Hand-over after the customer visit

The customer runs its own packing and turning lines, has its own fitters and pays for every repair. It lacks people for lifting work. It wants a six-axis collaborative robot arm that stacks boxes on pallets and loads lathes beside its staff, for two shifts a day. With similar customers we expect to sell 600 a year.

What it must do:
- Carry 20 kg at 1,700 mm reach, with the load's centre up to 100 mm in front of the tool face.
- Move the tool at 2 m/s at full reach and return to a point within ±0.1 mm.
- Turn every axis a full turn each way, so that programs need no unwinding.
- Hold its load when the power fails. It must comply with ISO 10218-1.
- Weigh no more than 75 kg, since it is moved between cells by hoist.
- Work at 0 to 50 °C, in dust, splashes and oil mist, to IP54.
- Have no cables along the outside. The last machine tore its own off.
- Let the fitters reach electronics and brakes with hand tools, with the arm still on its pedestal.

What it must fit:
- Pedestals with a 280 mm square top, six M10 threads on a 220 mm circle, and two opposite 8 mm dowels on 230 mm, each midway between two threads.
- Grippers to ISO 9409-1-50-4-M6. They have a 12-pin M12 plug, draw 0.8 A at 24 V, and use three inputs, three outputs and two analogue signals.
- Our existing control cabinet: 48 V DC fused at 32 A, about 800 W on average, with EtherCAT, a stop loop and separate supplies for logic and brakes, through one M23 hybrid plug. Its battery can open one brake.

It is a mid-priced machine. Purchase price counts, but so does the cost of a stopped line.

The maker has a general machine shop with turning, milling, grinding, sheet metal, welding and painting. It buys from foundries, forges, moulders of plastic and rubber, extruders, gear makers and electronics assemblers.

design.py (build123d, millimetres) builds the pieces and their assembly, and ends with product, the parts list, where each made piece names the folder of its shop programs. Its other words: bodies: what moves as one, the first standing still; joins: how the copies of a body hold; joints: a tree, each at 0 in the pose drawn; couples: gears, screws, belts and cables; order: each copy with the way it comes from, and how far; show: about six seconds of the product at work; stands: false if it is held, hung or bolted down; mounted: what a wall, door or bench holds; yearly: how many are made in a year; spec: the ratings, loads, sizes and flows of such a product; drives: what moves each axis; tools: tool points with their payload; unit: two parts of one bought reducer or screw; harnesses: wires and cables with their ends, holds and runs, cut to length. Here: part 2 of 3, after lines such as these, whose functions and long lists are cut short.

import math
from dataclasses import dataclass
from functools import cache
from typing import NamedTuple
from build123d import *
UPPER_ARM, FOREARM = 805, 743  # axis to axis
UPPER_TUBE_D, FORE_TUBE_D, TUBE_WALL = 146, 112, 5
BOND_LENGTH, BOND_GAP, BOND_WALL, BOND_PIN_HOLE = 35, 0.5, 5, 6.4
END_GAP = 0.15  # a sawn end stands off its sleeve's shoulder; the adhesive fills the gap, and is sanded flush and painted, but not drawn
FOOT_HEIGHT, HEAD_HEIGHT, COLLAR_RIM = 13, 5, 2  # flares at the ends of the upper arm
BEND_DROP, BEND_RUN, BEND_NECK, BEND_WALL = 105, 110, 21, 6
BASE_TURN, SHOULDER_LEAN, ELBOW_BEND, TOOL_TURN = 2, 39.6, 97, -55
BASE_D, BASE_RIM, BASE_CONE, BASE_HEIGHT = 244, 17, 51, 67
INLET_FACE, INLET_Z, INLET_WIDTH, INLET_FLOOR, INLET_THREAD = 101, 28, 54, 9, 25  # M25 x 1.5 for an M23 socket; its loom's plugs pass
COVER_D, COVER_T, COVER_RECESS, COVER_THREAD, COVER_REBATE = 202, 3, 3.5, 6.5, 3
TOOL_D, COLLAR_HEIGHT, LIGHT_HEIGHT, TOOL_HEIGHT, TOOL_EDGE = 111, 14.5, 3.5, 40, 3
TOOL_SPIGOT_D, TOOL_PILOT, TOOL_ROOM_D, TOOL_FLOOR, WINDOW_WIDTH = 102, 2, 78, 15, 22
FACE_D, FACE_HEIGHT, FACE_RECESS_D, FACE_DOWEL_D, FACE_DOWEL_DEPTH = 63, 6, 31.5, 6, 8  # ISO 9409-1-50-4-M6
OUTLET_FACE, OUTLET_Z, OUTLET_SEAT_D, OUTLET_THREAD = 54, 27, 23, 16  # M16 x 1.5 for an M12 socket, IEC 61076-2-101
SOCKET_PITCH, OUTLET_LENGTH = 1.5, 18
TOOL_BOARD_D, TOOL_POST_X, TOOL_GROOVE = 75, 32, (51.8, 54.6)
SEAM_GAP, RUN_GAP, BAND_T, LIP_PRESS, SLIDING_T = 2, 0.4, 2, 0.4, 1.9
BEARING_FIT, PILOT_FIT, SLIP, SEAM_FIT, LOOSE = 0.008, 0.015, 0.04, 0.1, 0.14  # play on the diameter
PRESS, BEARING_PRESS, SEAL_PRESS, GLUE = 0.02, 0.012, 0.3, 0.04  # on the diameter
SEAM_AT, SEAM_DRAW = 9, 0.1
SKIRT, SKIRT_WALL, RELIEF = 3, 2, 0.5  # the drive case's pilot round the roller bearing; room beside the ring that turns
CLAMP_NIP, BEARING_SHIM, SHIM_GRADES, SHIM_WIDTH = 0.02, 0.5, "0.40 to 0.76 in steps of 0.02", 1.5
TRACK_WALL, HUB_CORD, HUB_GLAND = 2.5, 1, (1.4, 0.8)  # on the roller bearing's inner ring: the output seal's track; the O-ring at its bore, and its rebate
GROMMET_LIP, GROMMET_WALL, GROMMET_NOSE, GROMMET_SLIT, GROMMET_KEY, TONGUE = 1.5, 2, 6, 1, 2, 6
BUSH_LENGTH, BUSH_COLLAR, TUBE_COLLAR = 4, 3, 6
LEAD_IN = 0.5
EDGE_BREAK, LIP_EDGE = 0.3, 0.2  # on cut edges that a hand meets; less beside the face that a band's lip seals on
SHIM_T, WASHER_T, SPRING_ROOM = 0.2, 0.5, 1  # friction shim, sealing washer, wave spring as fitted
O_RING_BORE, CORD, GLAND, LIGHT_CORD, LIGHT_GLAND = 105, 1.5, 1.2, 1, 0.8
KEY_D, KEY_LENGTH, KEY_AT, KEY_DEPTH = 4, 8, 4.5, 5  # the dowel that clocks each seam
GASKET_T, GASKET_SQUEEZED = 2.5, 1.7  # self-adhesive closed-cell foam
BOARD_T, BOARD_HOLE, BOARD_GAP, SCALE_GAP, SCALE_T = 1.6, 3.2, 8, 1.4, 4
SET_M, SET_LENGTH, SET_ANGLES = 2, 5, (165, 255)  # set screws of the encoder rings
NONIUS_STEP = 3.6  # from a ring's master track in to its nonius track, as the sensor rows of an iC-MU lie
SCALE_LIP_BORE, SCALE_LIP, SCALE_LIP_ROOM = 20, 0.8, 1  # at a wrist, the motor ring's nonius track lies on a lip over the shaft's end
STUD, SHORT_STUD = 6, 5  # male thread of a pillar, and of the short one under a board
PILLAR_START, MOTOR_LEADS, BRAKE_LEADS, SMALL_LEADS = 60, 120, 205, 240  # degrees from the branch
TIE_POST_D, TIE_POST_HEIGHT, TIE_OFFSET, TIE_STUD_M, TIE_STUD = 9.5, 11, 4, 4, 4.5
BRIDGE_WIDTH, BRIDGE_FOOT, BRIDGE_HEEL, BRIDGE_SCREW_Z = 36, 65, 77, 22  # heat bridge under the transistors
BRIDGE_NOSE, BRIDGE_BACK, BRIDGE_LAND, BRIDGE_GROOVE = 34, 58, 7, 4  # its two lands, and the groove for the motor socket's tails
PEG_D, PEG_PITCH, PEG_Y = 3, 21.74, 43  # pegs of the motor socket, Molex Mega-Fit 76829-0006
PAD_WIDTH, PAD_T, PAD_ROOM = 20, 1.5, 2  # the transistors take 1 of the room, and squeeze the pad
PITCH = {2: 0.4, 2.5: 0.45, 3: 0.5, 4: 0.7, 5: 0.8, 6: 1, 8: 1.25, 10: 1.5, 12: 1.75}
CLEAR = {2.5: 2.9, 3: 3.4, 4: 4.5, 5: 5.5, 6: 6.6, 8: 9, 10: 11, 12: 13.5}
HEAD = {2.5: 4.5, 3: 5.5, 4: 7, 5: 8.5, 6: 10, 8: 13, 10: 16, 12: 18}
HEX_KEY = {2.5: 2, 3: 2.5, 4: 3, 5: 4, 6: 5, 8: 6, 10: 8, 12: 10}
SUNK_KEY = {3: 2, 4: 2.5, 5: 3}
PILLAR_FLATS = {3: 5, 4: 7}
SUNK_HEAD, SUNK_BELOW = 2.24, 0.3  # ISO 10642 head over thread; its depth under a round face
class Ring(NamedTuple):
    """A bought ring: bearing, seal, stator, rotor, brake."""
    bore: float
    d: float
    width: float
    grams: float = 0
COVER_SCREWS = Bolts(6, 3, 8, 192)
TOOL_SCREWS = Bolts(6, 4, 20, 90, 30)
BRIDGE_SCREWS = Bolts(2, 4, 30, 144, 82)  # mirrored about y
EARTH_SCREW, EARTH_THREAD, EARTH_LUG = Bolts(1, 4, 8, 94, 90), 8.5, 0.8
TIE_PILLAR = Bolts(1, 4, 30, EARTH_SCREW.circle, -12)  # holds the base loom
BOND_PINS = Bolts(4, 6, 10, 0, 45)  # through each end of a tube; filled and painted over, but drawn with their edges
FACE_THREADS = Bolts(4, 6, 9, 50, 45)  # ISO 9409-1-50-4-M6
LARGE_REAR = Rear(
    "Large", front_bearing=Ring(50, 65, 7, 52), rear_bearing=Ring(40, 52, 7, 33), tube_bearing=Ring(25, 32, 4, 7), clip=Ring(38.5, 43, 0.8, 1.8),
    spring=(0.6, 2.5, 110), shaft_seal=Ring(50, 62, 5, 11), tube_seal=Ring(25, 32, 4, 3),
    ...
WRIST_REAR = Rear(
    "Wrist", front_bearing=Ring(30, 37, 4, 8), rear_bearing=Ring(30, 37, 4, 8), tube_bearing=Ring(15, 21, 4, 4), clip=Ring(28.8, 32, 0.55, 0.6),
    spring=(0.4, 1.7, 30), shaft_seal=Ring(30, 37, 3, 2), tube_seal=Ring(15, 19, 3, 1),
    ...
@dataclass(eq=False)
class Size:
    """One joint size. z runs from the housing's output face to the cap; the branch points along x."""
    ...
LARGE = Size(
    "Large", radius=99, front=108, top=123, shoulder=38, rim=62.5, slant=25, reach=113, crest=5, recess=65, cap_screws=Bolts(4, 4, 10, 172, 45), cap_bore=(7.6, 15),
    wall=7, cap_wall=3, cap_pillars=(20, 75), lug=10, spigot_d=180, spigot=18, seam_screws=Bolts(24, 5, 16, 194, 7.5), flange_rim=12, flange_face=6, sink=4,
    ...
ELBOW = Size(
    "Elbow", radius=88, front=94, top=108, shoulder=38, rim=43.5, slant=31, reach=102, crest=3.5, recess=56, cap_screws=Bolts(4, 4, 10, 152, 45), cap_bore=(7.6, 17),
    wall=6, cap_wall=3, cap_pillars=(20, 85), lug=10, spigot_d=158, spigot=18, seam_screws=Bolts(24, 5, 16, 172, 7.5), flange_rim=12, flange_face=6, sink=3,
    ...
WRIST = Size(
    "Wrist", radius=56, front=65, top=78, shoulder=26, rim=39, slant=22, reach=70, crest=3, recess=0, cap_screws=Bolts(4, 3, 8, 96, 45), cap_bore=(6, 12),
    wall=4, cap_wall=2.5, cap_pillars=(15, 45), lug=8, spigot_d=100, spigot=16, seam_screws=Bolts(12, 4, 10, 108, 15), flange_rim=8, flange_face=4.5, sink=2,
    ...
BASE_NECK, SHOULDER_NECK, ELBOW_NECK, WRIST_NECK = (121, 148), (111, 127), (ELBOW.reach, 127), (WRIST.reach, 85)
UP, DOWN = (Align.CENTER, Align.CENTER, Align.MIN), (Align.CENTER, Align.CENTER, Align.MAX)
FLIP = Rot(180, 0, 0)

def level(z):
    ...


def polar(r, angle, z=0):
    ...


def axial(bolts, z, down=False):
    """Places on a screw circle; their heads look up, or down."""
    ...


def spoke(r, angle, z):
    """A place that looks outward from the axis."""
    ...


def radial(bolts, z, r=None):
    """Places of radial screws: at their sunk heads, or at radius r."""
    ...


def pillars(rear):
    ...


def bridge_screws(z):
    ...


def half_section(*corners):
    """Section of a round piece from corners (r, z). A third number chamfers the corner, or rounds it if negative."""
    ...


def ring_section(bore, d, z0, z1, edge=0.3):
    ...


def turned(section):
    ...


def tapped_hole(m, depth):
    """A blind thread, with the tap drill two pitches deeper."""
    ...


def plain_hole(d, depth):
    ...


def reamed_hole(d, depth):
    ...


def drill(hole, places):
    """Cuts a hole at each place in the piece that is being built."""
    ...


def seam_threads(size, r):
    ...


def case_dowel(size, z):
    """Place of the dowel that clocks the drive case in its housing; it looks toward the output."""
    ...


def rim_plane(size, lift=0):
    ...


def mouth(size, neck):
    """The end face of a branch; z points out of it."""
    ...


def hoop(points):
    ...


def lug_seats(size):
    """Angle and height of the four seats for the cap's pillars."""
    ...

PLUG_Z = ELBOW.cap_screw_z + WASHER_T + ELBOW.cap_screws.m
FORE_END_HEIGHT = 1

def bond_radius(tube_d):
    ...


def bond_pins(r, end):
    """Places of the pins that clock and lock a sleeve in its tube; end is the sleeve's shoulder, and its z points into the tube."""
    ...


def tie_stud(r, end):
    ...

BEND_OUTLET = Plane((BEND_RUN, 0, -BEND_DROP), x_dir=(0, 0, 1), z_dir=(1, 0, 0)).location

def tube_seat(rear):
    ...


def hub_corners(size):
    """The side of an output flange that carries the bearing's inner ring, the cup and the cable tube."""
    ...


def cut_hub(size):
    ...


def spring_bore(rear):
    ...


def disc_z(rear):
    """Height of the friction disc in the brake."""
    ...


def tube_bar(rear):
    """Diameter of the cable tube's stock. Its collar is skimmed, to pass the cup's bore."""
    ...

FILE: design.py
def brake_plate_section(rear):
    """The rear bearing locates the motor shaft both ways: its outer ring and shim are clamped between this shoulder and the brake."""
    r, seat = (rear.plate_d - PILOT_FIT) / 2, (rear.rear_bearing.d + BEARING_FIT) / 2
    floor = rear.plate_t + CLAMP_NIP - BEARING_SHIM - rear.rear_bearing.width
    return half_section((seat - 1.2, 0, 0.3), (r, 0, 0.3), (r, rear.plate_t, 0.3), (seat, rear.plate_t, 0.3), (seat, floor), (seat - 1.2, floor))


def plate_thread(rear):
    return rear.plate_screws.length - (rear.sleeve_d - rear.plate_d) / 2 + 1.5


def brake_plate(rear):
    with BuildPart() as piece:
        revolve(brake_plate_section(rear), Axis.Z)
        for bolts in (rear.brake_screws, pillars(rear)):
            drill(plain_hole(bolts.m, rear.plate_t), axial(bolts, rear.plate_t))
        drill(plain_hole(rear.lead_hole, rear.plate_t), [Pos(polar(rear.pillar_r, MOTOR_LEADS, rear.plate_t))])
        drill(tapped_hole(rear.plate_screws.m, plate_thread(rear)), radial(rear.plate_screws, rear.plate_screw_z, rear.plate_d / 2))
    return piece.part


def make_large_brake_plate():
    return brake_plate(LARGE_REAR)


def make_wrist_brake_plate():
    return brake_plate(WRIST_REAR)


BRIDGE_HEIGHT = LARGE.board_z - LARGE.brake_z - PAD_ROOM
BRIDGE_EAVES, BRIDGE_THROAT = LARGE_REAR.brake.width + 2, LARGE_REAR.brake.d / 2 + 2  # clear of the brake
BRIDGE_PROFILE = [(BRIDGE_FOOT, 0), (BRIDGE_HEEL, 0), (BRIDGE_HEEL, BRIDGE_SCREW_Z), (BRIDGE_FOOT + 1, BRIDGE_SCREW_Z), (BRIDGE_BACK, BRIDGE_HEIGHT),
                  (BRIDGE_BACK - BRIDGE_LAND, BRIDGE_HEIGHT), (BRIDGE_BACK - BRIDGE_LAND, BRIDGE_HEIGHT - BRIDGE_GROOVE),
                  (BRIDGE_NOSE + BRIDGE_LAND, BRIDGE_HEIGHT - BRIDGE_GROOVE), (BRIDGE_NOSE + BRIDGE_LAND, BRIDGE_HEIGHT),
                  (BRIDGE_NOSE, BRIDGE_HEIGHT), (BRIDGE_NOSE, BRIDGE_EAVES), (BRIDGE_THROAT, BRIDGE_EAVES), (BRIDGE_THROAT, BRIDGE_FOOT - BRIDGE_THROAT)]


def make_heat_bridge():
    """Reaches over the brake without touching it or the motor, and leads the transistors' heat into the housing's wall. Its foot is bedded in thermal paste."""
    with BuildPart() as piece:
        with BuildSketch(Plane.YZ):
            Polygon(*BRIDGE_PROFILE, align=None)
        extrude(amount=BRIDGE_WIDTH / 2, both=True)
        drill(plain_hole(CLEAR[BRIDGE_SCREWS.m], BRIDGE_SCREW_Z), bridge_screws(BRIDGE_SCREW_Z))
    return piece.part


def grommet_opening(rear):
    """The grommet's bore, which flares toward the cable tube, and the slit by which the wires go in."""
    neck, flare, low = rear.loom_d / 2, rear.tube_bore / 2 - GROMMET_WALL - 0.2, -GROMMET_NOSE
    with BuildPart() as opening:
        revolve(half_section((0, low), (flare + 0.4, low), (flare, low + 0.8), (neck, rear.grommet - TONGUE), (neck, rear.grommet), (0, rear.grommet)), Axis.Z)
        with Locations(level(low)):
            Box(rear.board_bore / 2 + GROMMET_LIP + 1, GROMMET_SLIT, rear.grommet - low, align=(Align.MIN, Align.CENTER, Align.MIN))
    return opening.part


def grommet_body(rear):
    nose, seat, neck = rear.tube_bore / 2 - 1, rear.board_bore / 2 + 0.1, rear.loom_d / 2 + GROMMET_WALL
    lip, top = rear.board_bore / 2 + GROMMET_LIP, rear.grommet
    with BuildPart() as body:
        revolve(half_section((0, -GROMMET_NOSE), (nose, -GROMMET_NOSE), (nose, -GROMMET_LIP), (lip, -GROMMET_LIP, 1), (lip, 0), (seat, 0), (seat, BOARD_T),
                             (lip, BOARD_T), (lip, BOARD_T + GROMMET_LIP), (nose, BOARD_T + GROMMET_LIP), (neck, top - TONGUE), (neck, top - 1.5),
                             (neck + 1, top - 1.5), (neck + 1, top), (0, top)), Axis.Z)
        with Locations((-rear.board_bore / 2, 0)):
            Cylinder(GROMMET_KEY / 2, BOARD_T, align=UP)
        with Locations(level(top - TONGUE)):
            Box(lip, 2 * lip, TONGUE, align=(Align.MIN, Align.CENTER, Align.MIN), mode=Mode.SUBTRACT)
    return body.part


def grommet(rear):
    """Keyed in the drive board's bore. The loom is tied to its tongue, on the axis; its nose reaches into the turning tube, and keeps the wires off that edge."""
    with BuildPart() as piece:
        add(grommet_body(rear))
        add(grommet_opening(rear), mode=Mode.SUBTRACT)
    return piece.part


def make_large_grommet():
    return grommet(LARGE_REAR)


def make_wrist_grommet():
    return grommet(WRIST_REAR)


def round_board(rear, d, bore, windows=(), ties=(), notch=None, bridge=False, pegs=False, key=False):
    """A bare, hollow board on three pillars, with windows for leads and holes for the tie posts."""
    with BuildPart() as piece:
        with BuildSketch():
            Circle(d / 2)
            Circle(bore / 2, mode=Mode.SUBTRACT)
            with PolarLocations(rear.pillar_r, 3, PILLAR_START):
                Circle(BOARD_HOLE / 2, mode=Mode.SUBTRACT)
            for angle, r, width in windows:
                SlotCenterPoint(polar(r + 20, angle), polar(r, angle), width, mode=Mode.SUBTRACT)
            for x in ties:
                with Locations((x, 0)):
                    Circle(BOARD_HOLE / 2, mode=Mode.SUBTRACT)
            if key:
                with Locations((-bore / 2, 0)):
                    Circle(GROMMET_KEY / 2, mode=Mode.SUBTRACT)
            if pegs:
                with Locations((0, PEG_Y)), GridLocations(PEG_PITCH, 0, 2, 1):
                    Circle(PEG_D / 2, mode=Mode.SUBTRACT)
            if notch:
                with Locations((notch + 10, 0)):
                    Rectangle(20, d, mode=Mode.SUBTRACT)
            if bridge:
                with Locations((BRIDGE_WIDTH / 2 + 1, BRIDGE_NOSE - 1)):
                    RectangleRounded(BRIDGE_WIDTH + 10, 40, 2, align=(Align.MAX, Align.MIN), mode=Mode.SUBTRACT)
        extrude(amount=BOARD_T)
    return piece.part


def tie_post_x(rear):
    """The post beside a drive board's notch."""
    return rear.loom_notch - TIE_OFFSET


def drive_board(rear):
    windows = [(MOTOR_LEADS, rear.pillar_r, rear.lead_hole + 3), (SMALL_LEADS, rear.pillar_r - 2, rear.window + 3), (BRAKE_LEADS, rear.plate_d / 2 + 4, 5)]
    return round_board(rear, rear.board_d, rear.board_bore, windows, [tie_post_x(rear)], rear.loom_notch, pegs=rear is LARGE_REAR, key=True)


def encoder_socket(rear):
    return polar(rear.pillar_r - 2, SMALL_LEADS)


def read_head_r(rear):
    """A read head stands midway between the ring's two tracks."""
    pairs, width = rear.poles
    return pairs * width / math.pi - NONIUS_STEP / 2


def encoder_board(rear):
    return round_board(rear, rear.plate_d, rear.tube_seal.bore + 2, [(MOTOR_LEADS, rear.pillar_r, rear.lead_hole + 3)], bridge=rear is LARGE_REAR)


def make_large_drive_board():
    return drive_board(LARGE_REAR)


def make_elbow_drive_board():
    return drive_board(LARGE_REAR)


def make_wrist_drive_board():
    return drive_board(WRIST_REAR)


def make_large_encoder_board():
    return encoder_board(LARGE_REAR)


def make_wrist_encoder_board():
    return encoder_board(WRIST_REAR)


def make_tool_board():
    return round_board(WRIST_REAR, TOOL_BOARD_D, WRIST_REAR.board_bore, ties=[TOOL_POST_X])


# ================================================================ tool end
TOOL_TOP = FACE_HEIGHT + TOOL_HEIGHT
TOOL_LENGTH = TOOL_TOP + LIGHT_HEIGHT + TOOL_PILOT
TOOL_FACE_Z = -COLLAR_HEIGHT - LIGHT_HEIGHT - TOOL_TOP
TOOL_SCREW_Z, TOOL_SCREW_BORE, TOOL_THREAD = TOOL_LENGTH - 13, 8, 8.5


def tool_collar_section():
    seat = TOOL_PILOT - COLLAR_HEIGHT
    return half_section((TOOL_ROOM_D / 2, seat), (TOOL_SPIGOT_D / 2, seat), (TOOL_SPIGOT_D / 2, -COLLAR_HEIGHT, 0.3), (TOOL_D / 2, -COLLAR_HEIGHT),
                        (TOOL_D / 2, -RUN_GAP), *hub_corners(WRIST), (TOOL_ROOM_D / 2, -WRIST.flange_face))


def make_tool_collar():
    """The output flange of joint 6."""
    with BuildPart() as piece:
        revolve(tool_collar_section(), Axis.Z)
        with BuildSketch():  # groove of the sliding ring and of the O-ring that presses it on
            Circle(TOOL_GROOVE[1])
            Circle(TOOL_GROOVE[0], mode=Mode.SUBTRACT)
        extrude(amount=-SLIDING_T - GLAND, mode=Mode.SUBTRACT)
        cut_hub(WRIST)
        drill(tapped_hole(TOOL_SCREWS.m, TOOL_THREAD), axial(TOOL_SCREWS, TOOL_PILOT - COLLAR_HEIGHT, down=True))
        drill(plain_hole(3, WRIST.sink + WRIST.flange_face), axial(pillars(WRIST_REAR), WRIST.sink))
    return piece.part


def light_ring_section():
    """With a groove for an O-ring in each face"""
    a, b, low, top = TOOL_SPIGOT_D / 2 + 0.1, TOOL_D / 2, 0.1, LIGHT_HEIGHT - 0.1
    c, d = O_RING_BORE / 2 - 0.3, O_RING_BORE / 2 + LIGHT_CORD + 0.3
    return half_section((a, low, 0.3), (c, low), (c, LIGHT_GLAND), (d, LIGHT_GLAND), (d, low), (b, low), (b, top),
                        (d, top), (d, LIGHT_HEIGHT - LIGHT_GLAND), (c, LIGHT_HEIGHT - LIGHT_GLAND), (c, top), (a, top))


def make_light_ring():
    return turned(light_ring_section())


def tool_flange_section():
    spigot, face = (TOOL_SPIGOT_D - LOOSE) / 2, (FACE_D - 0.02) / 2
    return half_section((0, FACE_HEIGHT), (FACE_RECESS_D / 2, FACE_HEIGHT), (FACE_RECESS_D / 2, 0, LEAD_IN), (face, 0, 1), (face, FACE_HEIGHT),
                        (TOOL_D / 2, FACE_HEIGHT, -TOOL_EDGE), (TOOL_D / 2, TOOL_TOP, EDGE_BREAK), (spigot, TOOL_TOP), (spigot, TOOL_LENGTH, LEAD_IN),
                        (TOOL_ROOM_D / 2, TOOL_LENGTH, LEAD_IN), (TOOL_ROOM_D / 2, TOOL_FLOOR), (0, TOOL_FLOOR))


def make_tool_flange():
    with BuildPart() as piece:
        revolve(tool_flange_section(), Axis.Z)
        with BuildSketch(Plane.XY.offset(TOOL_TOP)):  # windows from the lamps to the light ring
            with PolarLocations(TOOL_SCREWS.circle / 2, TOOL_SCREWS.count):
                Rectangle(24, WINDOW_WIDTH)
        extrude(amount=10, mode=Mode.SUBTRACT)
        drill(plain_hole(CLEAR[TOOL_SCREWS.m], TOOL_LENGTH), axial(TOOL_SCREWS, TOOL_LENGTH))
        drill(plain_hole(TOOL_SCREW_BORE, TOOL_SCREW_Z), axial(TOOL_SCREWS, TOOL_SCREW_Z))
        drill(tapped_hole(FACE_THREADS.m, FACE_THREADS.length), axial(FACE_THREADS, 0, down=True))
        drill(reamed_hole(FACE_DOWEL_D, FACE_DOWEL_DEPTH), [Pos(FACE_THREADS.circle / 2, 0, 0) * FLIP])
        drill(plain_hole(OUTLET_SEAT_D, 5), [spoke(OUTLET_FACE + 5, 0, OUTLET_Z)])
        drill(plain_hole(OUTLET_THREAD, 18), [spoke(OUTLET_FACE, 0, OUTLET_Z)])
    return piece.part


# ================================================================ bought parts
@cache
def make_cap_screw(m, length):
    """ISO 4762."""
    with BuildPart() as piece:
        revolve(half_section((0, -length), (m / 2, -length), (m / 2, 0), (HEAD[m] / 2, 0), (HEAD[m] / 2, m), (0, m)), Axis.Z)
        with BuildSketch(Plane.XY.offset(m)):
            RegularPolygon(HEX_KEY[m] / 2, 6, major_radius=False)
        extrude(amount=-0.55 * m, mode=Mode.SUBTRACT)
    return piece.part


@cache
def make_sunk_screw(m, length):
    """ISO 10642."""
    head = SUNK_HEAD * m / 2
    with BuildPart() as piece:
        revolve(half_section((0, -length), (m / 2, -length), (m / 2, m / 2 - head), (head, 0), (0, 0)), Axis.Z)
        with BuildSketch():
            RegularPolygon(SUNK_KEY[m] / 2, 6, major_radius=False)
        extrude(amount=-0.4 * m, mode=Mode.SUBTRACT)
    return piece.part


PILLAR_THREAD = {3: 6.5, 4: 9}


@cache
def make_pillar(m, length, stud=STUD):
    """Hexagon spacer, male below and female above."""
    with BuildPart() as piece:
        with BuildSketch():
            RegularPolygon(PILLAR_FLATS[m] / 2, 6, major_radius=False, rotation=30)
        extrude(amount=length)
        Cylinder(m / 2, stud, align=DOWN)
        drill(plain_hole(m, PILLAR_THREAD[m]), [level(length)])
    return piece.part


@cache
def make_set_screw():
    """ISO 4026."""
    with BuildPart() as piece:
        revolve(half_section((0, -SET_LENGTH), (SET_M / 2, -SET_LENGTH, 0.25), (SET_M / 2, 0), (0, 0)), Axis.Z)
        with BuildSketch():
            RegularPolygon(0.45, 6, major_radius=False)
        extrude(amount=-1.5, mode=Mode.SUBTRACT)
    return piece.part


def post_corners():
    """A post with a waist for the tie of a loom."""
    r, top = TIE_POST_D / 2, TIE_POST_HEIGHT
    return (r, 0), (r, top - 5), (r - 0.5, top - 5), (r - 0.5, top - 1), (r, top - 1), (r, top, 0.3), (0, top)


def make_tie_post():
    """Snaps into a board."""
    peg, barb = BOARD_HOLE / 2 - 0.05, -BOARD_T - 0.05
    with BuildPart() as piece:
        revolve(half_section((0, barb - 1.2), (peg - 0.3, barb - 1.2), (peg + 0.4, barb), (peg, barb), (peg, 0), *post_corners()), Axis.Z)
        Box(TIE_POST_D, 1, 10, mode=Mode.SUBTRACT)
    return piece.part


def make_tie_stud():
    """Screws into a sleeve or a pillar."""
    return turned(half_section((0, -TIE_STUD), (TIE_STUD_M / 2, -TIE_STUD), (TIE_STUD_M / 2, 0), *post_corners()))


def make_mouth_bush(rear):
    """Bell mouth at the output end of a cable tube, between the heads of the cup's screws."""
    bore, seat, collar = rear.tube_bore / 2, (tube_seat(rear) - GLUE) / 2, tube_bar(rear) / 2 - 0.4
    return turned(half_section((bore, -BUSH_COLLAR, bore + 0.3 - collar), (collar, -BUSH_COLLAR), (collar, 0), (seat, 0), (seat, BUSH_LENGTH, 0.3), (bore, BUSH_LENGTH)))


def make_lead_bush(rear):
    """Lines the motor leads' hole in the brake plate."""
    return turned(ring_section(rear.lead_hole - 0.8, rear.lead_hole - GLUE, 0, rear.plate_t, 0.1))


def make_dowel(d=KEY_D, length=KEY_LENGTH):
    """ISO 2338."""
    r = (d + PRESS) / 2
    return turned(half_section((0, 0), (r, 0, d / 10), (r, length, d / 10), (0, length)))


def make_race(bearing, outer):
    """One of a bearing's two flush rings. The rolling elements are a ridge on the inner ring"""
    split_r, w = (bearing.bore + bearing.d) / 4, bearing.width
    ridge = min(w / 5, (bearing.d - bearing.bore) / 12)
    r = split_r + 0.04 * outer
    race = [(r, 0), (r, w / 2 - ridge), (r + ridge, w / 2), (r, w / 2 + ridge), (r, w)]
    seat = bearing.d / 2 if outer else bearing.bore / 2
    return turned(half_section(*race, (seat, w, 0.3), (seat, 0, 0.3)))


def bearing_screw_z(size):
    return size.sink + 0.5 + size.bearing_screws.m


def make_roller_outer_ring(size):
    bolts, ring, pilot = size.bearing_screws, size.bearing, size.pilot_d / 2
    with BuildPart() as piece:
        add(make_race(ring, True))
        if size.pilot_d < ring.d:  # the rings that are made to order have a ground step for the drive case
            step = ring.width - SKIRT - RELIEF
            revolve(half_section((pilot, step), (ring.d, step), (ring.d, ring.width), (pilot - 0.3, ring.width), (pilot, ring.width - 0.3)), Axis.Z, mode=Mode.SUBTRACT)
        drill(plain_hole(CLEAR[bolts.m], 30), axial(bolts, 0, down=True))
        drill(plain_hole(HEAD[bolts.m] + 1, bearing_screw_z(size) - size.sink), axial(bolts, 0, down=True))
    return piece.part


def flange_thread(size):
    """Depth of the blind threads in the roller bearing's inner ring."""
    return size.flange_screws.length - size.flange_face - size.sink + 2


def make_roller_inner_ring(size):
    """With a ground track for the output seal, and a rebate for the O-ring on the flange's pilot."""
    ring, track, (wide, deep) = size.bearing, size.output_seal.bore / 2, HUB_GLAND
    top = size.output_seal_z - size.sink + 1.5
    with BuildPart() as piece:
        add(make_race(ring, False))
        revolve(half_section((track - TRACK_WALL, ring.width), (track, ring.width), (track, top, 1), (track - TRACK_WALL, top)), Axis.Z)
        Cylinder(ring.bore / 2 + wide, deep, align=UP, mode=Mode.SUBTRACT)
        drill(plain_hole(size.flange_screws.m, flange_thread(size)), axial(size.flange_screws, 0, down=True))
    return piece.part


def make_circular_spline(size):
    """The gear's rigid ring; z = 0 is the bulkhead."""
    with BuildPart() as piece:
        revolve(ring_section(size.gear.bore + 0.2, size.gear.d, -size.gear.width, 0, LEAD_IN), Axis.Z)
        drill(plain_hole(CLEAR[size.ring_screws.m], size.gear.width), axial(size.ring_screws, 0))
    return piece.part


def make_flexspline(size):
    """The gear's cup, on z = 0. Its boss and the tapped clamp ring behind it are drawn as one"""
    r, boss, wall = size.gear.bore / 2, size.boss, 0.8
    with BuildPart() as piece:
        revolve(half_section((boss.bore / 2, 0, LEAD_IN), (boss.d / 2, 0), (boss.d / 2, 3), (r, 3, -2), (r, size.gear_length - 1), (r - wall, size.gear_length - 1),
                             (r - wall, 3 + wall, wall - 2), (boss.d / 2, 3 + wall), (boss.d / 2, boss.width), (boss.bore / 2, boss.width)), Axis.Z)
        drill(plain_hole(size.cup_screws.m, boss.width), axial(size.cup_screws, boss.width))
    return piece.part


def make_wave_generator(size):
    """The cam with its thin bearing; z = 0 is the end of the motor shaft. Its H6 pilot is a light press on the front bearing's ground journal, which centres it; four screws drive it."""
    rear, r, low = size.rear, size.gear.bore / 2 - 0.9, 5 - size.gear.width
    bore, pilot = rear.shaft_bore / 2, rear.front_bearing.bore / 2
    with BuildPart() as piece:
        revolve(half_section((bore, -size.wave_web), (0.7 * r, -size.wave_web), (0.7 * r, low), (r, low, LEAD_IN), (r, 3, LEAD_IN), (pilot, 3, 0.3), (pilot, 0), (bore, 0)), Axis.Z)
        drill(plain_hole(CLEAR[rear.wave_screws.m], size.wave_web), axial(rear.wave_screws, 0))
    return piece.part


def make_stator(size):
    """Laminated stack between two potted winding heads."""
    bore, r, w = size.stator.bore / 2, size.stator.d / 2, size.stator.width
    head = (w - size.stack) / 2
    with BuildPart() as piece:
        revolve(half_section((bore + 1.5, 0, 1), (r, 0, 0.3), (r, w, 0.3), (bore + 1.5, w, 1), (bore + 1.5, w - head), (bore, w - head), (bore, head), (bore + 1.5, head)), Axis.Z)
        with BuildSketch(Plane.XY.offset(head)):
            with PolarLocations(bore, 18):
                Rectangle(2, 1.5)
        extrude(amount=size.stack, mode=Mode.SUBTRACT)
    return piece.part


def make_rotor(size):
    """Steel yoke with sixteen magnets."""
    with BuildPart() as piece:
        revolve(ring_section(size.rotor.bore, size.rotor.d, 0, size.rotor.width), Axis.Z)
        with BuildSketch():
            with PolarLocations(size.rotor.d / 2, 16):
                Rectangle(3, 1)
        extrude(amount=size.rotor.width, mode=Mode.SUBTRACT)
    return piece.part


def make_lip_seal(seal):
    a, b, w = (seal.bore - SEAL_PRESS) / 2, (seal.d + SEAL_PRESS) / 2, seal.width
    t = (b - a) / 4
    return turned(half_section((a, 0), (a + t, 0), (a + 1.6 * t, w - 1), (b - 1.4 * t, w - 1), (b - 1.4 * t, 0), (b, 0, 0.3), (b, w, 0.3), (a + 0.8 * t, w), (a, 0.6)))


def make_friction_shim(size):
    with BuildPart() as piece:
        with BuildSketch():
            Circle(size.boss.d / 2)
            Circle(size.boss.bore / 2 + 0.1, mode=Mode.SUBTRACT)
            with PolarLocations(size.cup_screws.circle / 2, size.cup_screws.count):
                Circle(CLEAR[size.cup_screws.m] / 2, mode=Mode.SUBTRACT)
        extrude(amount=SHIM_T)
    return piece.part


def bearing_shim(rear, outer):
    bore = rear.rear_bearing.d - 0.1 - 2 * SHIM_WIDTH if outer else rear.rear_bearing.bore + 0.1
    return Ring(bore, bore + 2 * SHIM_WIDTH, BEARING_SHIM)


def make_bearing_shim(rear, outer):
    shim = bearing_shim(rear, outer)
    with BuildPart() as piece:
        with BuildSketch():
            Circle(shim.d / 2)
            Circle(shim.bore / 2, mode=Mode.SUBTRACT)
        extrude(amount=shim.width)
    return piece.part


def make_retaining_ring(clip):
    """A slit ring of flat wire."""
    with BuildPart() as piece:
        revolve(ring_section(clip.bore, clip.d, 0, clip.width, 0.05), Axis.Z, 345)
    return piece.part

def make_wave_spring(rear):
    """Four waves that preload the motor's bearings through the front one's outer ring, drawn into both seats."""
    t, outer, inner = rear.spring[0], rear.front_bearing.d / 2 - 0.15, spring_bore(rear) / 2
    swing = (SPRING_ROOM - t) / 2 + 0.1
    rims = [hoop([polar(r, a, (SPRING_ROOM - t) / 2 + swing * math.cos(math.radians(4 * a))) for a in range(0, 360, 9)]) for r in (inner, outer)]
    with BuildPart() as piece:
        add(Solid.extrude(Face.make_surface_from_curves(*[rim.edge() for rim in rims]), (0, 0, t)))
    return piece.part


def make_sealing_washer(m):
    return turned(ring_section(m + 0.1, HEAD[m], 0, WASHER_T, 0.05))


def make_o_ring(cord, bore=O_RING_BORE):
    with BuildPart() as piece:
        Torus((bore + cord) / 2, cord / 2)
    return piece.part


def make_thermal_pad():
    with BuildPart() as piece:
        Box(PAD_WIDTH, BRIDGE_LAND, PAD_T, align=(Align.CENTER, Align.MIN, Align.MIN))
    return piece.part


def make_brake(rear):
    """End plate, room for the disc, armature and magnet body."""
    brake, z = rear.brake, disc_z(rear)
    bore, eye, room = brake.bore / 2, rear.rear_bearing.d / 2 - 1.2, rear.brake_screws.circle / 2 - 3
    with BuildPart() as piece:
        revolve(half_section((eye, 0), (brake.d / 2, 0), (brake.d / 2, brake.width, LEAD_IN), (bore, brake.width), (bore, 2 * z + 0.2),
                             (room, 2 * z + 0.2), (room, z - 0.2), (eye, z - 0.2)), Axis.Z)
        drill(plain_hole(CLEAR[rear.brake_screws.m], brake.width), axial(rear.brake_screws, brake.width))
    return piece.part


def make_brake_disc(rear):
    with BuildPart() as piece:
        Cylinder(rear.brake_screws.circle / 2 - 3.5, disc_z(rear), align=UP)
        with BuildSketch():
            Circle(rear.brake_seat / 2)
            Rectangle(rear.brake_seat + 2, rear.brake_flats + SLIP, mode=Mode.INTERSECT)
        extrude(amount=disc_z(rear), mode=Mode.SUBTRACT)
    return piece.part


def set_screws(r, z=0):
    return [spoke(r, angle, z + SCALE_T / 2) for angle in SET_ANGLES]


def make_encoder_ring(rear, bore, lip=False):
    """A magnetic track on a steel hub with two set screws."""
    with BuildPart() as piece:
        revolve(ring_section(bore, rear.scale_d, 0, SCALE_T, 0.1), Axis.Z)
        if lip:
            revolve(ring_section(SCALE_LIP_BORE, rear.scale_d, SCALE_T - SCALE_LIP, SCALE_T, 0.1), Axis.Z)
        drill(plain_hole(SET_M, (rear.scale_d - bore) / 2 + 1), set_screws(rear.scale_d / 2))
    return piece.part


INLET_STUD, OUTLET_STUD = 12, 10


def make_base_socket():
    """M23 hybrid socket"""
    with BuildPart() as piece:
        revolve(half_section((0, -INLET_STUD), (INLET_THREAD / 2, -INLET_STUD), (INLET_THREAD / 2, 0), (11.5, 0), (11.5, 22, 0.5), (10, 22), (10, 10), (0, 10)), Axis.Z)
        with BuildSketch():
            RegularPolygon(15, 6, major_radius=False)
        extrude(amount=5)
    return piece.part


def make_tool_socket():
    """M12 socket, IEC 61076-2-101."""
    with BuildPart() as piece:
        revolve(half_section((0, -OUTLET_STUD), (OUTLET_THREAD / 2, -OUTLET_STUD), (OUTLET_THREAD / 2, 0), (11, 0), (11, 3, 0.5), (6, 3), (6, OUTLET_LENGTH, 0.5),
                             (4.5, OUTLET_LENGTH), (4.5, 10), (0, 10)), Axis.Z)
        with BuildSketch(Plane.XY.offset(3)):
            RegularPolygon(7.5, 6, major_radius=False)
        extrude(amount=2)
    return piece.part


def make_socket_cap():
    """Screwed onto the tool socket; z = 0 is the socket's end."""
    return turned(half_section((6, -6), (8.5, -6, -1), (8.5, 1.5, -1.5), (3, 1.5), (2, 3.5, -0.8), (0, 3.5), (0, 0), (6, 0)))


# ================================================================ the chain of axes
@dataclass(eq=False)
class Drive:
    """One of the six joints: the frames of its housing and of its output, and the bodies that carry them."""
    name: str
    size: Size
    shell: str
    case: Location
    out: Location
    case_body: str
    out_body: str


BASE = Rot(0, 0, BASE_TURN)
OUT_1 = BASE * level(BASE_HEIGHT + SEAM_GAP)
CASE_1 = OUT_1 * Rot(0, 0, -90 - BASE_TURN)
OUT_2 = CASE_1 * mouth(LARGE, BASE_NECK) * level(SEAM_GAP)
CASE_2 = OUT_2 * Rot(0, 0, SHOULDER_LEAN)
ARM_FOOT = CASE_2 * mouth(LARGE, SHOULDER_NECK) * level(SEAM_GAP)
CASE_3 = CASE_2 * Pos(UPPER_ARM, 0, LARGE.front - ELBOW.front) * Rot(0, 0, 180)
ARM_HEAD = CASE_3 * mouth(ELBOW, ELBOW_NECK) * level(SEAM_GAP)
OUT_3 = CASE_3 * Rot(0, 0, 180 + ELBOW_BEND)
BEND = OUT_3 * level(-SEAM_GAP)
CASE_4 = BEND * Pos(FOREARM, 0, WRIST.front - BEND_DROP) * Rot(0, 180, 0)
FORE_END = CASE_4 * mouth(WRIST, WRIST_NECK) * level(SEAM_GAP)
NEXT_WRIST = level(-SEAM_GAP) * mouth(WRIST, WRIST_NECK).inverse()
OUT_4 = CASE_4 * Rot(0, 0, SHOULDER_LEAN + ELBOW_BEND - 90)
CASE_5 = OUT_4 * NEXT_WRIST
OUT_5 = CASE_5 * Rot(0, 0, 90)
CASE_6 = OUT_5 * NEXT_WRIST
OUT_6 = CASE_6 * Rot(0, 0, TOOL_TURN)
TOOL = OUT_6 * level(TOOL_FACE_Z)
TOOL_BOARD = OUT_6 * level(-WRIST.flange_face - BOARD_GAP) * FLIP
INLET, OUTLET = BASE * spoke(INLET_FACE, 0, INLET_Z), TOOL * spoke(OUTLET_FACE, 0, OUTLET_Z)

LINKS = ["base", "shoulder", "upper arm", "forearm", "wrist 1", "wrist 2", "tool"]
J1, J2, J3, J4, J5, J6 = DRIVES = [
    Drive("J1 base", LARGE, "Base housing-1", CASE_1, OUT_1, "shoulder", "base"),
    Drive("J2 shoulder", LARGE, "Shoulder housing-1", CASE_2, OUT_2, "upper arm", "shoulder"),
    Drive("J3 elbow", ELBOW, "Elbow housing-1", CASE_3, OUT_3, "upper arm", "forearm"),
    Drive("J4 wrist 1", WRIST, "Wrist housing-1", CASE_4, OUT_4, "forearm", "wrist 1"),
    Drive("J5 wrist 2", WRIST, "Wrist housing-2", CASE_5, OUT_5, "wrist 1", "wrist 2"),
    Drive("J6 tool", WRIST, "Wrist housing-3", CASE_6, OUT_6, "wrist 2", "tool"),
]

# Every copy is booked with its place and its body; the assembly and the product read them from here.
PLACES, BODIES = {}, {link: [] for link in LINKS}


def book(piece, body, frame, places=(Location(),)):
    names = []
    for place in places:
        PLACES.setdefault(piece, []).append(frame * place)
        names.append(f"{piece}-{len(PLACES[piece])}")
    BODIES.setdefault(body, []).extend(names)
    return names


def book_drive(j):
    """The copies of one joint, by the names of its parts."""
    s, r = j.size, j.size.rear
    fixed, output, rotor = (j.case_body, j.case), (j.out_body, j.out), (f"{j.name} rotor", j.case)
    reader = (j.out_body, j.case)
    seats = [[Rot(0, 0, a) * Pos(s.cap_screws.circle / 2, 0, z) for a, z in lug_seats(s) if (90 < a < 270) == far] for far in (False, True)]
    layout = [
        (s, "drive case", fixed, [level(0)]),
        (None, "case dowel", fixed, [case_dowel(s, s.seat_z + KEY_DEPTH)]),
        (s, "roller bearing outer ring", fixed, [level(s.sink)]),
        (s, "roller bearing inner ring", output, [level(s.sink)]),
        (s, "output seal", fixed, [level(s.output_seal_z) * FLIP]),
        (s, "hub O-ring", output, [level(s.sink + HUB_GLAND[1] / 2)]),
        (s, "bearing screw", fixed, axial(s.bearing_screws, bearing_screw_z(s), down=True)),
        (s, "flange screw", output, axial(s.flange_screws, -s.flange_face, down=True)),
        (s, "cable tube", output, [level(0)]),
        (r, "mouth bush", output, [level(-s.flange_face)]),
        (r, "tube bearing outer ring", rotor, [level(s.tube_bearing_z)]),
        (r, "tube bearing inner ring", output, [level(s.tube_bearing_z)]),
        (s, "friction shim", output, [level(s.hub_z)]),
        (s, "flexspline", output, [level(s.boss_z)]),
        (s, "cup screw", output, axial(s.cup_screws, -s.flange_face, down=True)),
        (s, "circular spline", fixed, [level(s.wall_z)]),
        (s, "spline screw", fixed, axial(s.ring_screws, s.wall_z - s.gear.width, down=True)),
        (s, "wave generator", rotor, [level(s.shaft_z)]),
        (r, "generator screw", rotor, axial(r.wave_screws, s.shaft_z - s.wave_web, down=True)),
        (s, "motor shaft", rotor, [level(0)]),
        (r, "tube seal", rotor, [level(s.shaft_z)]),
        (r, "shaft seal", fixed, [level(s.wall_z)]),
        (r, "front bearing outer ring", fixed, [level(s.front_bearing_z)]),
        (r, "front bearing inner ring", rotor, [level(s.front_bearing_z)]),
        (s, "stator", fixed, [level(s.stator_z)]),
        (s, "rotor", rotor, [level(s.rotor_z)]),
        (r, "rear bearing outer ring", fixed, [level(s.rear_bearing_z)]),
        (r, "rear bearing inner ring", rotor, [level(s.rear_bearing_z)]),
        (r, "outer shim", fixed, [level(s.shim_z)]),
        (r, "inner shim", rotor, [level(s.shim_z)]),
        (r, "retaining ring", rotor, [level(s.clip_z)]),
        (r, "wave spring", fixed, [level(s.spring_z)]),
        (r, "brake plate", fixed, [level(s.plate_z)]),
        (r, "lead bush", fixed, [Pos(polar(r.pillar_r, MOTOR_LEADS, s.plate_z))]),
        (r, "plate screw", fixed, radial(r.plate_screws, s.plate_z + r.plate_screw_z)),
        (r, "brake", fixed, [level(s.brake_z)]),
        (r, "brake disc", rotor, [level(s.brake_z + disc_z(r))]),
        (r, "brake screw", fixed, axial(r.brake_screws, s.brake_z + r.brake.width)),
        (r, "motor encoder ring", rotor, [level(s.motor_scale_z)]),
        (r, "encoder pillar", fixed, axial(pillars(r), s.brake_z)),
        (r, "encoder board", fixed, [level(s.reader_z)]),
        (r, "output encoder ring", reader, [level(s.output_scale_z)]),
        (None, "board pillar", fixed, axial(pillars(r), s.reader_z + BOARD_T)),
        (s, "drive board", fixed, [level(s.board_z)]),
        (None, "tie post", fixed, [Pos(tie_post_x(r), 0, s.board_z + BOARD_T)]),
        (r, "grommet", fixed, [level(s.board_z)]),
        (None, "board screw", fixed, axial(pillars(r), s.board_z + BOARD_T)),
        (r, "short cap pillar", fixed, seats[0]),
        (s, "long cap pillar", fixed, seats[1]),
        (s, "gasket", fixed, [rim_plane(s, (GASKET_SQUEEZED - GASKET_T) / 2).location]),
        (s, "cap", fixed, [level(0)]),
        (r, "sealing washer", fixed, axial(s.cap_screws, s.cap_screw_z)),
        (r, "cap screw", fixed, axial(s.cap_screws, s.cap_screw_z + WASHER_T)),
        (s, "sliding ring", output, [level(-SLIDING_T if j is J6 else -SEAM_GAP)]),
    ]
    if r is LARGE_REAR:
        layout += [(None, "heat bridge", fixed, [level(s.brake_z)]), (None, "bridge screw", fixed, bridge_screws(s.brake_z + BRIDGE_SCREW_Z)),
                   (None, "thermal pad", fixed, [Pos(0, y, s.brake_z + BRIDGE_HEIGHT) for y in (BRIDGE_NOSE, BRIDGE_BACK - BRIDGE_LAND)])]
    parts = {part: book(f"{owner.name} {part}" if owner else part.capitalize(), *carrier, places) for owner, part, carrier, places in layout}
    parts["motor set screw"] = book("Set screw", *rotor, set_screws((r.scale_seat - PILOT_FIT) / 2 + SET_LENGTH, s.motor_scale_z))
    parts["output set screw"] = book("Set screw", *reader, set_screws((tube_seat(r) - PILOT_FIT) / 2 + SET_LENGTH, s.output_scale_z))
    parts["housing"] = book(j.shell[:-2], *fixed)
    parts["output flange"] = book("Tool collar" if j is J6 else f"{s.name} output flange", *output)
    return parts


def book_seam(size, frame, body, band_name):
    """Dowel, radial screws and band where a spigot enters a neck."""
    return {"frame": frame,
            "dowel": book("Seam dowel", body, frame, [spoke(size.spigot_d / 2 - KEY_DEPTH, 0, -SEAM_GAP - KEY_AT)]),
            "screws": book(f"{size.rear.name} seam screw", body, frame, seam_threads(size, size.band_r - SUNK_BELOW + SEAM_DRAW / 2)),
            "band": book(band_name, body, frame, [level(-SEAM_GAP)])}


def book_bond(tube_d, end, body):
    """Pins and tie stud where a sleeve enters a tube."""
    wall = math.sqrt((bond_radius(tube_d) - BOND_WALL) ** 2 - (TIE_POST_D / 2) ** 2)
    return {"pins": book("Bond pin", body, end, bond_pins(tube_d / 2 - BOND_PINS.length - 0.1, Location())),
            "stud": book("Tie stud", body, tie_stud(wall, end) * FLIP)}


book("Base", "base", BASE)
book("Base socket", "base", INLET)
book("Base gasket", "base", BASE * level(COVER_RECESS + (GASKET_SQUEEZED - GASKET_T) / 2))
book("Earth screw", "base", OUT_1, axial(EARTH_SCREW, -LARGE.flange_face - EARTH_LUG, down=True))
book("Tie pillar", "base", OUT_1, axial(TIE_PILLAR, -LARGE.flange_face, down=True))
BASE_STUD = book("Tie stud", "base", OUT_1, axial(TIE_PILLAR, -LARGE.flange_face - TIE_PILLAR.length, down=True))
book("Base cover", "base", BASE * level(COVER_RECESS - COVER_T))
COVER_FIXING = book("Cover screw", "base", BASE, axial(COVER_SCREWS, COVER_RECESS - COVER_T, down=True))
PARTS = {j: book_drive(j) for j in DRIVES}
PLUGS = book("Screw plug", "upper arm", CASE_3, axial(ELBOW.cap_screws, PLUG_Z))
book("Upper arm foot", "upper arm", ARM_FOOT)
book("Upper arm tube", "upper arm", ARM_FOOT * level(FOOT_HEIGHT + END_GAP))
book("Upper arm head", "upper arm", ARM_HEAD)
book("Forearm bend", "forearm", BEND)
book("Forearm tube", "forearm", BEND * BEND_OUTLET * level(END_GAP))
book("Forearm end", "forearm", FORE_END)
BONDS = {
    "Upper arm foot-1": book_bond(UPPER_TUBE_D, ARM_FOOT * level(FOOT_HEIGHT), "upper arm"),
    "Upper arm head-1": book_bond(UPPER_TUBE_D, ARM_HEAD * level(HEAD_HEIGHT), "upper arm"),
    "Forearm bend-1": book_bond(FORE_TUBE_D, BEND * BEND_OUTLET, "forearm"),
    "Forearm end-1": book_bond(FORE_TUBE_D, FORE_END * level(FORE_END_HEIGHT), "forearm"),
}
SEAMS = {
    J1: book_seam(LARGE, OUT_1, "base", "Base band"),
    J2: book_seam(LARGE, OUT_2, "shoulder", "Shoulder band"),
    "foot": book_seam(LARGE, ARM_FOOT, "upper arm", "Collar band"),
    "head": book_seam(ELBOW, ARM_HEAD, "upper arm", "Upper arm band"),
    J3: book_seam(ELBOW, OUT_3, "forearm", "Elbow band"),
    "end": book_seam(WRIST, FORE_END, "forearm", "Wrist band"),
    J4: book_seam(WRIST, OUT_4, "wrist 1", "Wrist band"),
    J5: book_seam(WRIST, OUT_5, "wrist 2", "Wrist band"),
}
TOOL_PILLARS = book("Board pillar", "tool", TOOL_BOARD, axial(pillars(WRIST_REAR), -BOARD_GAP))
book("Tool board", "tool", TOOL_BOARD)
TOOL_POST = book("Tie post", "tool", TOOL_BOARD, [Pos(TOOL_POST_X, 0, BOARD_T)])
TOOL_BOARD_FIXING = book("Board screw", "tool", TOOL_BOARD, axial(pillars(WRIST_REAR), BOARD_T))
book("Light ring", "tool", TOOL * level(TOOL_TOP))
book("Light ring O-ring", "tool", TOOL * level(TOOL_TOP), [level(LIGHT_GLAND / 2), level(LIGHT_HEIGHT - LIGHT_GLAND / 2)])
book("Collar O-ring", "tool", OUT_6 * level(-SLIDING_T - GLAND / 2))
book("Tool flange", "tool", TOOL)
TOOL_FIXING = book("Tool screw", "tool", TOOL, axial(TOOL_SCREWS, TOOL_SCREW_Z, down=True))
book("Tool socket", "tool", OUTLET)
book("Socket cap", "tool", OUTLET * level(OUTLET_LENGTH))


def place_of(name):
    piece, _, number = name.rpartition("-")
    return PLACES[piece][int(number) - 1]


def copies(piece, shape):
    return [place * shape for place in PLACES[piece]]


def screw(bolts):
    return make_cap_screw(bolts.m, bolts.length)


def sunk_screw(bolts):
    return make_sunk_screw(bolts.m, bolts.length)


# ================================================================ list of pieces
WHITE, BLACK, DARK = "#f2f4f7 paint", "#141518 plastic", "#2e3034 rubber"
# The foundry heat-treats every casting to T6 before it is machined
CAST, BAR, EXTRUDED, TUBE_STEEL = "aluminium A356", "aluminium 6061-T6", "aluminium 6063-T6", "case-hardening steel 16MnCr5"


def thread(male, d, z0, z1, x=0, y=0, pitch=None):
    return {"male": male, "d": d, "pitch": pitch or PITCH[d], "from": [x, y, z0], "to": [x, y, z1]}


def tapped_circle(bolts, depth):
    return [thread(False, bolts.m, 0, depth, p.X, p.Y) for p in (polar(bolts.circle / 2, a) for a in bolts.angles)]


def piece_list():
    pieces = {}

    def made(name, material, finish, folder=None):
        pieces[name] = {"folder": folder or name.lower().replace(" ", "_"), "material": material, "finish": finish}

    def bought(name, what, material, finish, grams, **more):
        pieces[name] = {"bought": what, "material": material, "finish": finish, "grams": round(grams, 2), **more}

    def screws(name, bolts, standard="ISO4762"):
        pieces[name] = {"bought": f"{standard} M{bolts.m}x{bolts.length}", "finish": "blackened steel"}

    def pillar(name, m, length, stud=STUD):
        bought(name, f"hexagon spacer M{m} x {length}, male-female", "steel", "zinc steel", 0.0062 * PILLAR_FLATS[m] ** 2 * length,
               threads=[thread(True, m, 0, -stud), thread(False, m, length, length - PILLAR_THREAD[m])])

    def lip_seal(name, ring):
        bought(name, f"rotary lip seal {ring.bore}x{ring.d}x{ring.width} FKM", "rubber FKM", "brown rubber", ring.grams)

    for name in ("Base", "Base housing", "Shoulder housing", "Elbow housing", "Wrist housing", "Forearm bend"):
        made(name, CAST, WHITE)
    for name in ("Upper arm foot", "Upper arm head", "Forearm end"):
        made(name, BAR, WHITE)
    for name in ("Upper arm tube", "Forearm tube"):
        made(name, EXTRUDED, WHITE)
    for name in ("Base band", "Shoulder band", "Upper arm band", "Elbow band", "Wrist band"):
        made(name, "rubber NBR", DARK)
    made("Collar band", "rubber NBR", "#f2f4f7 rubber", "base_band")
    made("Screw plug", "rubber NBR", BLACK)
    made("Base gasket", "foam", "black rubber")
    made("Heat bridge", EXTRUDED, "aluminium")
    made("Base cover", "aluminium 5052-H32", "aluminium")
    made("Tool collar", BAR, "polished aluminium")
    made("Tool flange", BAR, "aluminium")
    made("Light ring", "PC", "#74c3ff plastic")
    made("Tool board", "FR4", "green plastic")
    bought("Base socket", "M23 hybrid panel socket, 4 power pins of 28 A, earth, 4 signal and 4 data pins, with O-ring and leads", "brass", "chrome", 70,
           threads=[thread(True, INLET_THREAD, 0, -INLET_STUD, pitch=SOCKET_PITCH)])
    bought("Tool socket", "M12 panel socket, 12 pins, 30 V 1.5 A, with O-ring and leads", "brass", "chrome", 30,
           threads=[thread(True, OUTLET_THREAD, 0, -OUTLET_STUD, pitch=SOCKET_PITCH), thread(True, 12, 6, OUTLET_LENGTH, pitch=1)])
    bought("Socket cap", "M12 screw-on dust cap", "PA6", BLACK, 2, threads=[thread(False, 12, -6, 0, pitch=1)])
    bought("Tie post", f"snap-in cable tie mount {TIE_POST_D} x {TIE_POST_HEIGHT}", "PA6", "white plastic", 0.5)
    bought("Tie stud", f"screw-in cable tie mount M{TIE_STUD_M}", "PA6", "white plastic", 0.9, threads=[thread(True, TIE_STUD_M, 0, -TIE_STUD)])
    pillar("Tie pillar", TIE_PILLAR.m, TIE_PILLAR.length)
    for name in ("Seam dowel", "Case dowel"):
        pieces[name] = {"bought": f"ISO2338 {KEY_D}x{KEY_LENGTH}"}
    pieces["Bond pin"] = {"bought": f"ISO2338 {BOND_PINS.m}x{BOND_PINS.length}", "finish": WHITE}
    pieces["Set screw"] = {"bought": f"ISO4026 M{SET_M}x{SET_LENGTH}", "finish": "blackened steel"}
    screws("Cover screw", COVER_SCREWS, "ISO10642")
    bought("Thermal pad", f"adhesive thermal gap pad {PAD_T} mm, 12 W/mK", "silicone", "grey rubber", 1)
    for name, cord in (("Light ring O-ring", LIGHT_CORD), ("Collar O-ring", CORD)):
        bought(name, f"O-ring {O_RING_BORE}x{cord} silicone, 50 Shore A", "silicone", "white rubber", 0.31 * cord**2)
    screws("Bridge screw", BRIDGE_SCREWS)
    screws("Earth screw", EARTH_SCREW)
    screws("Tool screw", TOOL_SCREWS)
    screws("Board screw", pillars(WRIST_REAR))
    pillar("Board pillar", 3, BOARD_GAP, SHORT_STUD)
    for s in (LARGE, ELBOW, WRIST):
        made(f"{s.name} cap", "PC-ABS", BLACK)
        made(f"{s.name} gasket", "foam", "black rubber")
        made(f"{s.name} sliding ring", "PTFE", "white plastic")
        made(f"{s.name} output flange", "aluminium 7075-T6", "aluminium")
        made(f"{s.name} drive case", CAST, "aluminium")
        made(f"{s.name} motor shaft", "alloy steel 42CrMo4", "blackened steel")
        made(f"{s.name} cable tube", TUBE_STEEL, "blackened steel")
        made(f"{s.name} drive board", "FR4", "blue plastic")
        roller = f"sealed crossed roller bearing {s.bearing.bore}x{s.bearing.d}x{s.bearing.width} with mounting holes and a seal track, made to order"
        bought(f"{s.name} roller bearing outer ring", roller, "steel", "steel", 0.58 * s.bearing.grams)
        bought(f"{s.name} roller bearing inner ring", roller, "steel", "steel", 0.42 * s.bearing.grams, threads=tapped_circle(s.flange_screws, flange_thread(s)))
        lip_seal(f"{s.name} output seal", s.output_seal)
        bought(f"{s.name} hub O-ring", f"O-ring {s.bearing.bore}x{HUB_CORD} NBR, 70 Shore A", "rubber NBR", "black rubber", 0.003 * s.bearing.bore)
        gear = f"strain wave reducer, cup set size {s.gear_size}, {s.ratio}:1"
        rigid, cup, cam = s.gear_grams
        bought(f"{s.name} circular spline", gear, "steel", "blackened steel", rigid)
        bought(f"{s.name} flexspline", gear, "steel", "steel", cup, threads=tapped_circle(s.cup_screws, s.boss.width))
        bought(f"{s.name} wave generator", gear, "steel", "steel", cam)
        bought(f"{s.name} friction shim", f"diamond-coated friction shim {s.boss.bore}x{s.boss.d}x{SHIM_T}", "steel", "zinc steel", 0.0008 * (s.boss.d**2 - s.boss.bore**2))
        motor = f"frameless servo motor {s.stator.d}x{s.stack}, 48 V {s.amps} A, {s.motor_torque} N m, peak {2.5 * s.motor_torque:.1f} N m, with thermistor"
        bought(f"{s.name} stator", motor, "steel", "copper", s.stator.grams)
        bought(f"{s.name} rotor", motor, "steel", "chrome", s.rotor.grams)
        for part, bolts in (("bearing", s.bearing_screws), ("flange", s.flange_screws), ("cup", s.cup_screws), ("spline", s.ring_screws)):
            screws(f"{s.name} {part} screw", bolts)
        pillar(f"{s.name} long cap pillar", s.cap_screws.m, s.cap_pillars[1])
    for s, numbers in ((LARGE, (6810, 6808, 6705)), (WRIST, (6706, 6706, 6702))):
        r = s.rear
        made(f"{r.name} brake plate", BAR, "aluminium")
        made(f"{r.name} grommet", "rubber NBR", "black rubber")
        made(f"{r.name} encoder board", "FR4", "green plastic")
        for part, number, ring in zip(("front", "rear", "tube"), numbers, (r.front_bearing, r.rear_bearing, r.tube_bearing)):
            for side in ("outer", "inner"):
                bought(f"{r.name} {part} bearing {side} ring", f"ball bearing {number}-2Z C3, {ring.bore}x{ring.d}x{ring.width}", "steel", "steel", ring.grams / 2)
        for side in ("outer", "inner"):
            shim = bearing_shim(r, side == "outer")
            bought(f"{r.name} {side} shim", f"shim washer {shim.bore:g}x{shim.d:g}, picked from {SHIM_GRADES}", "steel", "steel", 0.019 * shim.bore)
        lip_seal(f"{r.name} shaft seal", r.shaft_seal)
        lip_seal(f"{r.name} tube seal", r.tube_seal)
        bought(f"{r.name} lead bush", f"insulating bush {r.lead_hole} x {r.plate_t}", "PPS-GF40", BLACK, 0.0022 * r.lead_hole * r.plate_t)
        bought(f"{r.name} mouth bush", f"bell-mouth cable bush {r.tube_bore} x {tube_seat(r)}", "PA6", "white plastic", 0.06 * r.tube_bore)
        bought(f"{r.name} retaining ring", f"flat wire retaining ring for a {r.rear_bearing.bore} mm shaft", "spring steel", "blackened steel", r.clip.grams, flexible=True)
        t, free, newtons = r.spring
        bought(f"{r.name} wave spring", f"wave spring washer for a {r.front_bearing.d} mm bearing, {free} mm free, {newtons} N as fitted", "spring steel",
               "blackened steel", 0.0011 * t * r.front_bearing.d**2, flexible=True)
        bought(f"{r.name} sealing washer", f"nylon sealing washer M{s.cap_screws.m}", "PA6", BLACK, 0.0035 * s.cap_screws.m)
        brake = f"spring-applied electromagnetic brake {r.brake.d}x{r.brake.width}, 48 V, {r.brake_torque} N m"
        bought(f"{r.name} brake", brake, "steel", "blackened steel", 0.9 * r.brake.grams)
        bought(f"{r.name} brake disc", brake, "steel", "brass", 0.1 * r.brake.grams)
        for part, bore in (("motor", r.scale_seat), ("output", tube_seat(r))):
            holes = [{**thread(False, SET_M, 0, 0), "from": point(a, 0, 0, 0), "to": point(b, 0, 0, 0)} for a, b in zip(set_screws(r.scale_d / 2), set_screws(bore / 2))]
            bought(f"{r.name} {part} encoder ring", f"magnetic nonius encoder ring on a set-screw hub {bore}x{r.scale_d}x{SCALE_T}", "steel", "blackened steel",
                   0.021 * (r.scale_d**2 - bore**2), threads=holes)
        pillar(f"{r.name} encoder pillar", 3, r.pillar)
        pillar(f"{r.name} short cap pillar", s.cap_screws.m, s.cap_pillars[0])
        for part, bolts in (("generator", r.wave_screws), ("brake", r.brake_screws), ("cap", s.cap_screws)):
            screws(f"{r.name} {part} screw", bolts)
        for part, bolts in (("plate", r.plate_screws), ("seam", s.seam_screws)):
            screws(f"{r.name} {part} screw", bolts, "ISO10642")
    return pieces


def join_list():
    # Every screw and pillar but the earth screw and the caps' screws goes in with thread locker, which is not listed as a join
    # The screws of cup and rigid ring are sealed with it in the thread and under the head, and so keep the grease in.
    # The caps' screws go in dry and have a nylon locking patch: liquid locker cracks PC-ABS.
    joins = []
    for sleeve, bond in BONDS.items():
        tube = "Upper arm tube-1" if sleeve.startswith("Upper") else "Forearm tube-1"
        joins += [[sleeve, tube, "glue"], *[[pin, sleeve, "press"] for pin in bond["pins"]], *[[pin, tube, "glue"] for pin in bond["pins"]]]
    for p in PARTS.values():
        joins += [[p[a][0], p[b][0], how] for a, b, how in (
            ("stator", "drive case", "glue"), ("rotor", "motor shaft", "glue"), ("shaft seal", "drive case", "press"), ("tube seal", "motor shaft", "press"),
            ("front bearing inner ring", "motor shaft", "press"), ("rear bearing inner ring", "motor shaft", "press"),
            ("tube bearing outer ring", "motor shaft", "press"), ("wave generator", "motor shaft", "press"), ("case dowel", "housing", "press"),
            ("output seal", "drive case", "press"), ("gasket", "cap", "glue"), ("grommet", "drive board", "press"),
            ("cable tube", "output flange", "glue"), ("mouth bush", "output flange", "glue"), ("lead bush", "brake plate", "glue"))]
        joins += [[pad, *p["heat bridge"], "glue"] for pad in p.get("thermal pad", [])]
        joins += [[post, p["drive board"][0], "snap"] for post in p["tie post"]]
    necks = ["Base-1", J1.shell, J2.shell, J3.shell, "Forearm bend-1", J4.shell, J5.shell, J6.shell]
    ends = {"foot": "Upper arm foot-1", "head": "Upper arm head-1", "end": "Forearm end-1"}
    for (key, seam), neck in zip(SEAMS.items(), necks):
        joins += [[seam["dowel"][0], ends.get(key) or PARTS[key]["output flange"][0], "press"], [seam["band"][0], neck, "press"]]
    return joins + [[*TOOL_POST, "Tool board-1", "snap"]] + [[plug, "Elbow cap-1", "press"] for plug in PLUGS]


# ================================================================ order of assembly
def point(frame, *p):
    return [round(v, 3) for v in (frame * Pos(*p)).position]


def way(frame, *d):
    return [round(v, 6) for v in ((frame * Pos(*d)).position - frame.position).normalized()]


def put(names, frame, side, travel):
    return {"put": names, "from": way(frame, 0, 0, side), "travel": travel}


def put_each(names, travel=25):
    """Radial screws and dowels come one by one, each along its own axis."""
    return [put([name], place_of(name), 1, travel) for name in names]


def drive_steps(j):
    """A joint is built aside: rotor, cartridge, output, and these into the housing.
    Ring and cup are meshed first, and take the wave generator while the shaft, still without its brake, is turned.
    The gear gets its NLGI 2 strain wave grease (90, 65 or 10 g) before the output seal closes its room."""
    p, far = PARTS[j], j.size.height + 30

    def steps(side, *parts):
        return [put([c for name in part.split(" + ") for c in p.get(name, [f"@{j.name} {name}"])], j.case, side, far) for part in parts]

    def first(part):
        return [{"put": p[part]}]

    def rings(bearing):
        return f"{bearing} bearing inner ring + {bearing} bearing outer ring"

    return [
        {"group": f"{j.name} shaft set", "steps": first("motor shaft") + steps(1, "rotor", rings("tube")) + steps(-1, rings("front"), "tube seal")},
        {"group": f"{j.name} gear", "steps": first("circular spline") + steps(-1, "flexspline")},
        {"group": f"{j.name} cartridge", "steps": first("drive case") + steps(1, "stator", "wave spring", "shaft set", "brake plate") + put_each(p["plate screw"])
            + steps(1, "lead bush", rings("rear"), "inner shim", "retaining ring", "outer shim")
            + steps(-1, "shaft seal", "wave generator", "generator screw", "gear", "spline screw", "output seal")
            + steps(1, "brake + brake disc", "brake screw", "motor encoder ring") + put_each(p["motor set screw"]) + steps(1, "encoder pillar")},
        {"group": f"{j.name} output", "steps": first("output flange") + steps(1, "cable tube", "friction shim", "hub O-ring") + steps(-1, "mouth bush")
            + ([put(["Collar O-ring-1"], j.case, 1, far), *steps(1, "sliding ring")] if j is J6 else steps(-1, "sliding ring") + put_each(SEAMS[j]["dowel"]))},
        {"group": j.name, "steps": first("housing") + steps(1, "short cap pillar + long cap pillar")
            + steps(-1, "case dowel", "cartridge", rings("roller"), "bearing screw", "output", "flange screw", "cup screw")
            + (steps(1, "heat bridge", "bridge screw", "thermal pad") if "heat bridge" in p else [])
            + steps(1, "encoder board", "output encoder ring") + put_each(p["output set screw"]) + steps(1, "board pillar", "drive board", "tie post", "board screw")},
        {"group": f"{j.name} lid", "steps": first("cap") + steps(-1, "gasket")},
    ]


def mate(group, key, side):
    """A module goes onto the arm and takes its radial screws; the band is stretched open and rolled over them."""
    seam = SEAMS[key]
    return [put([f"@{group}"], seam["frame"], side, 60), *put_each(seam["screws"]), {"put": seam["band"], "in_place": "opened"}]


def from_inside(stud):
    """A tie stud comes in by its sleeve's open end, and is screwed outward into the wall."""
    place = place_of(stud)
    return {"put": [stud], "path": [[10 * v for v in way(place, 0, 0, 1)], [40 * v for v in way(place, -1, 0, 0)]]}


def pinned(*sleeves):
    """A fixture holds the two ends of a link parallel and at their distance. The pins go in while the adhesive is wet, and it fills their holes."""
    return put_each([name for sleeve in sleeves for name in BONDS[sleeve]["pins"]])
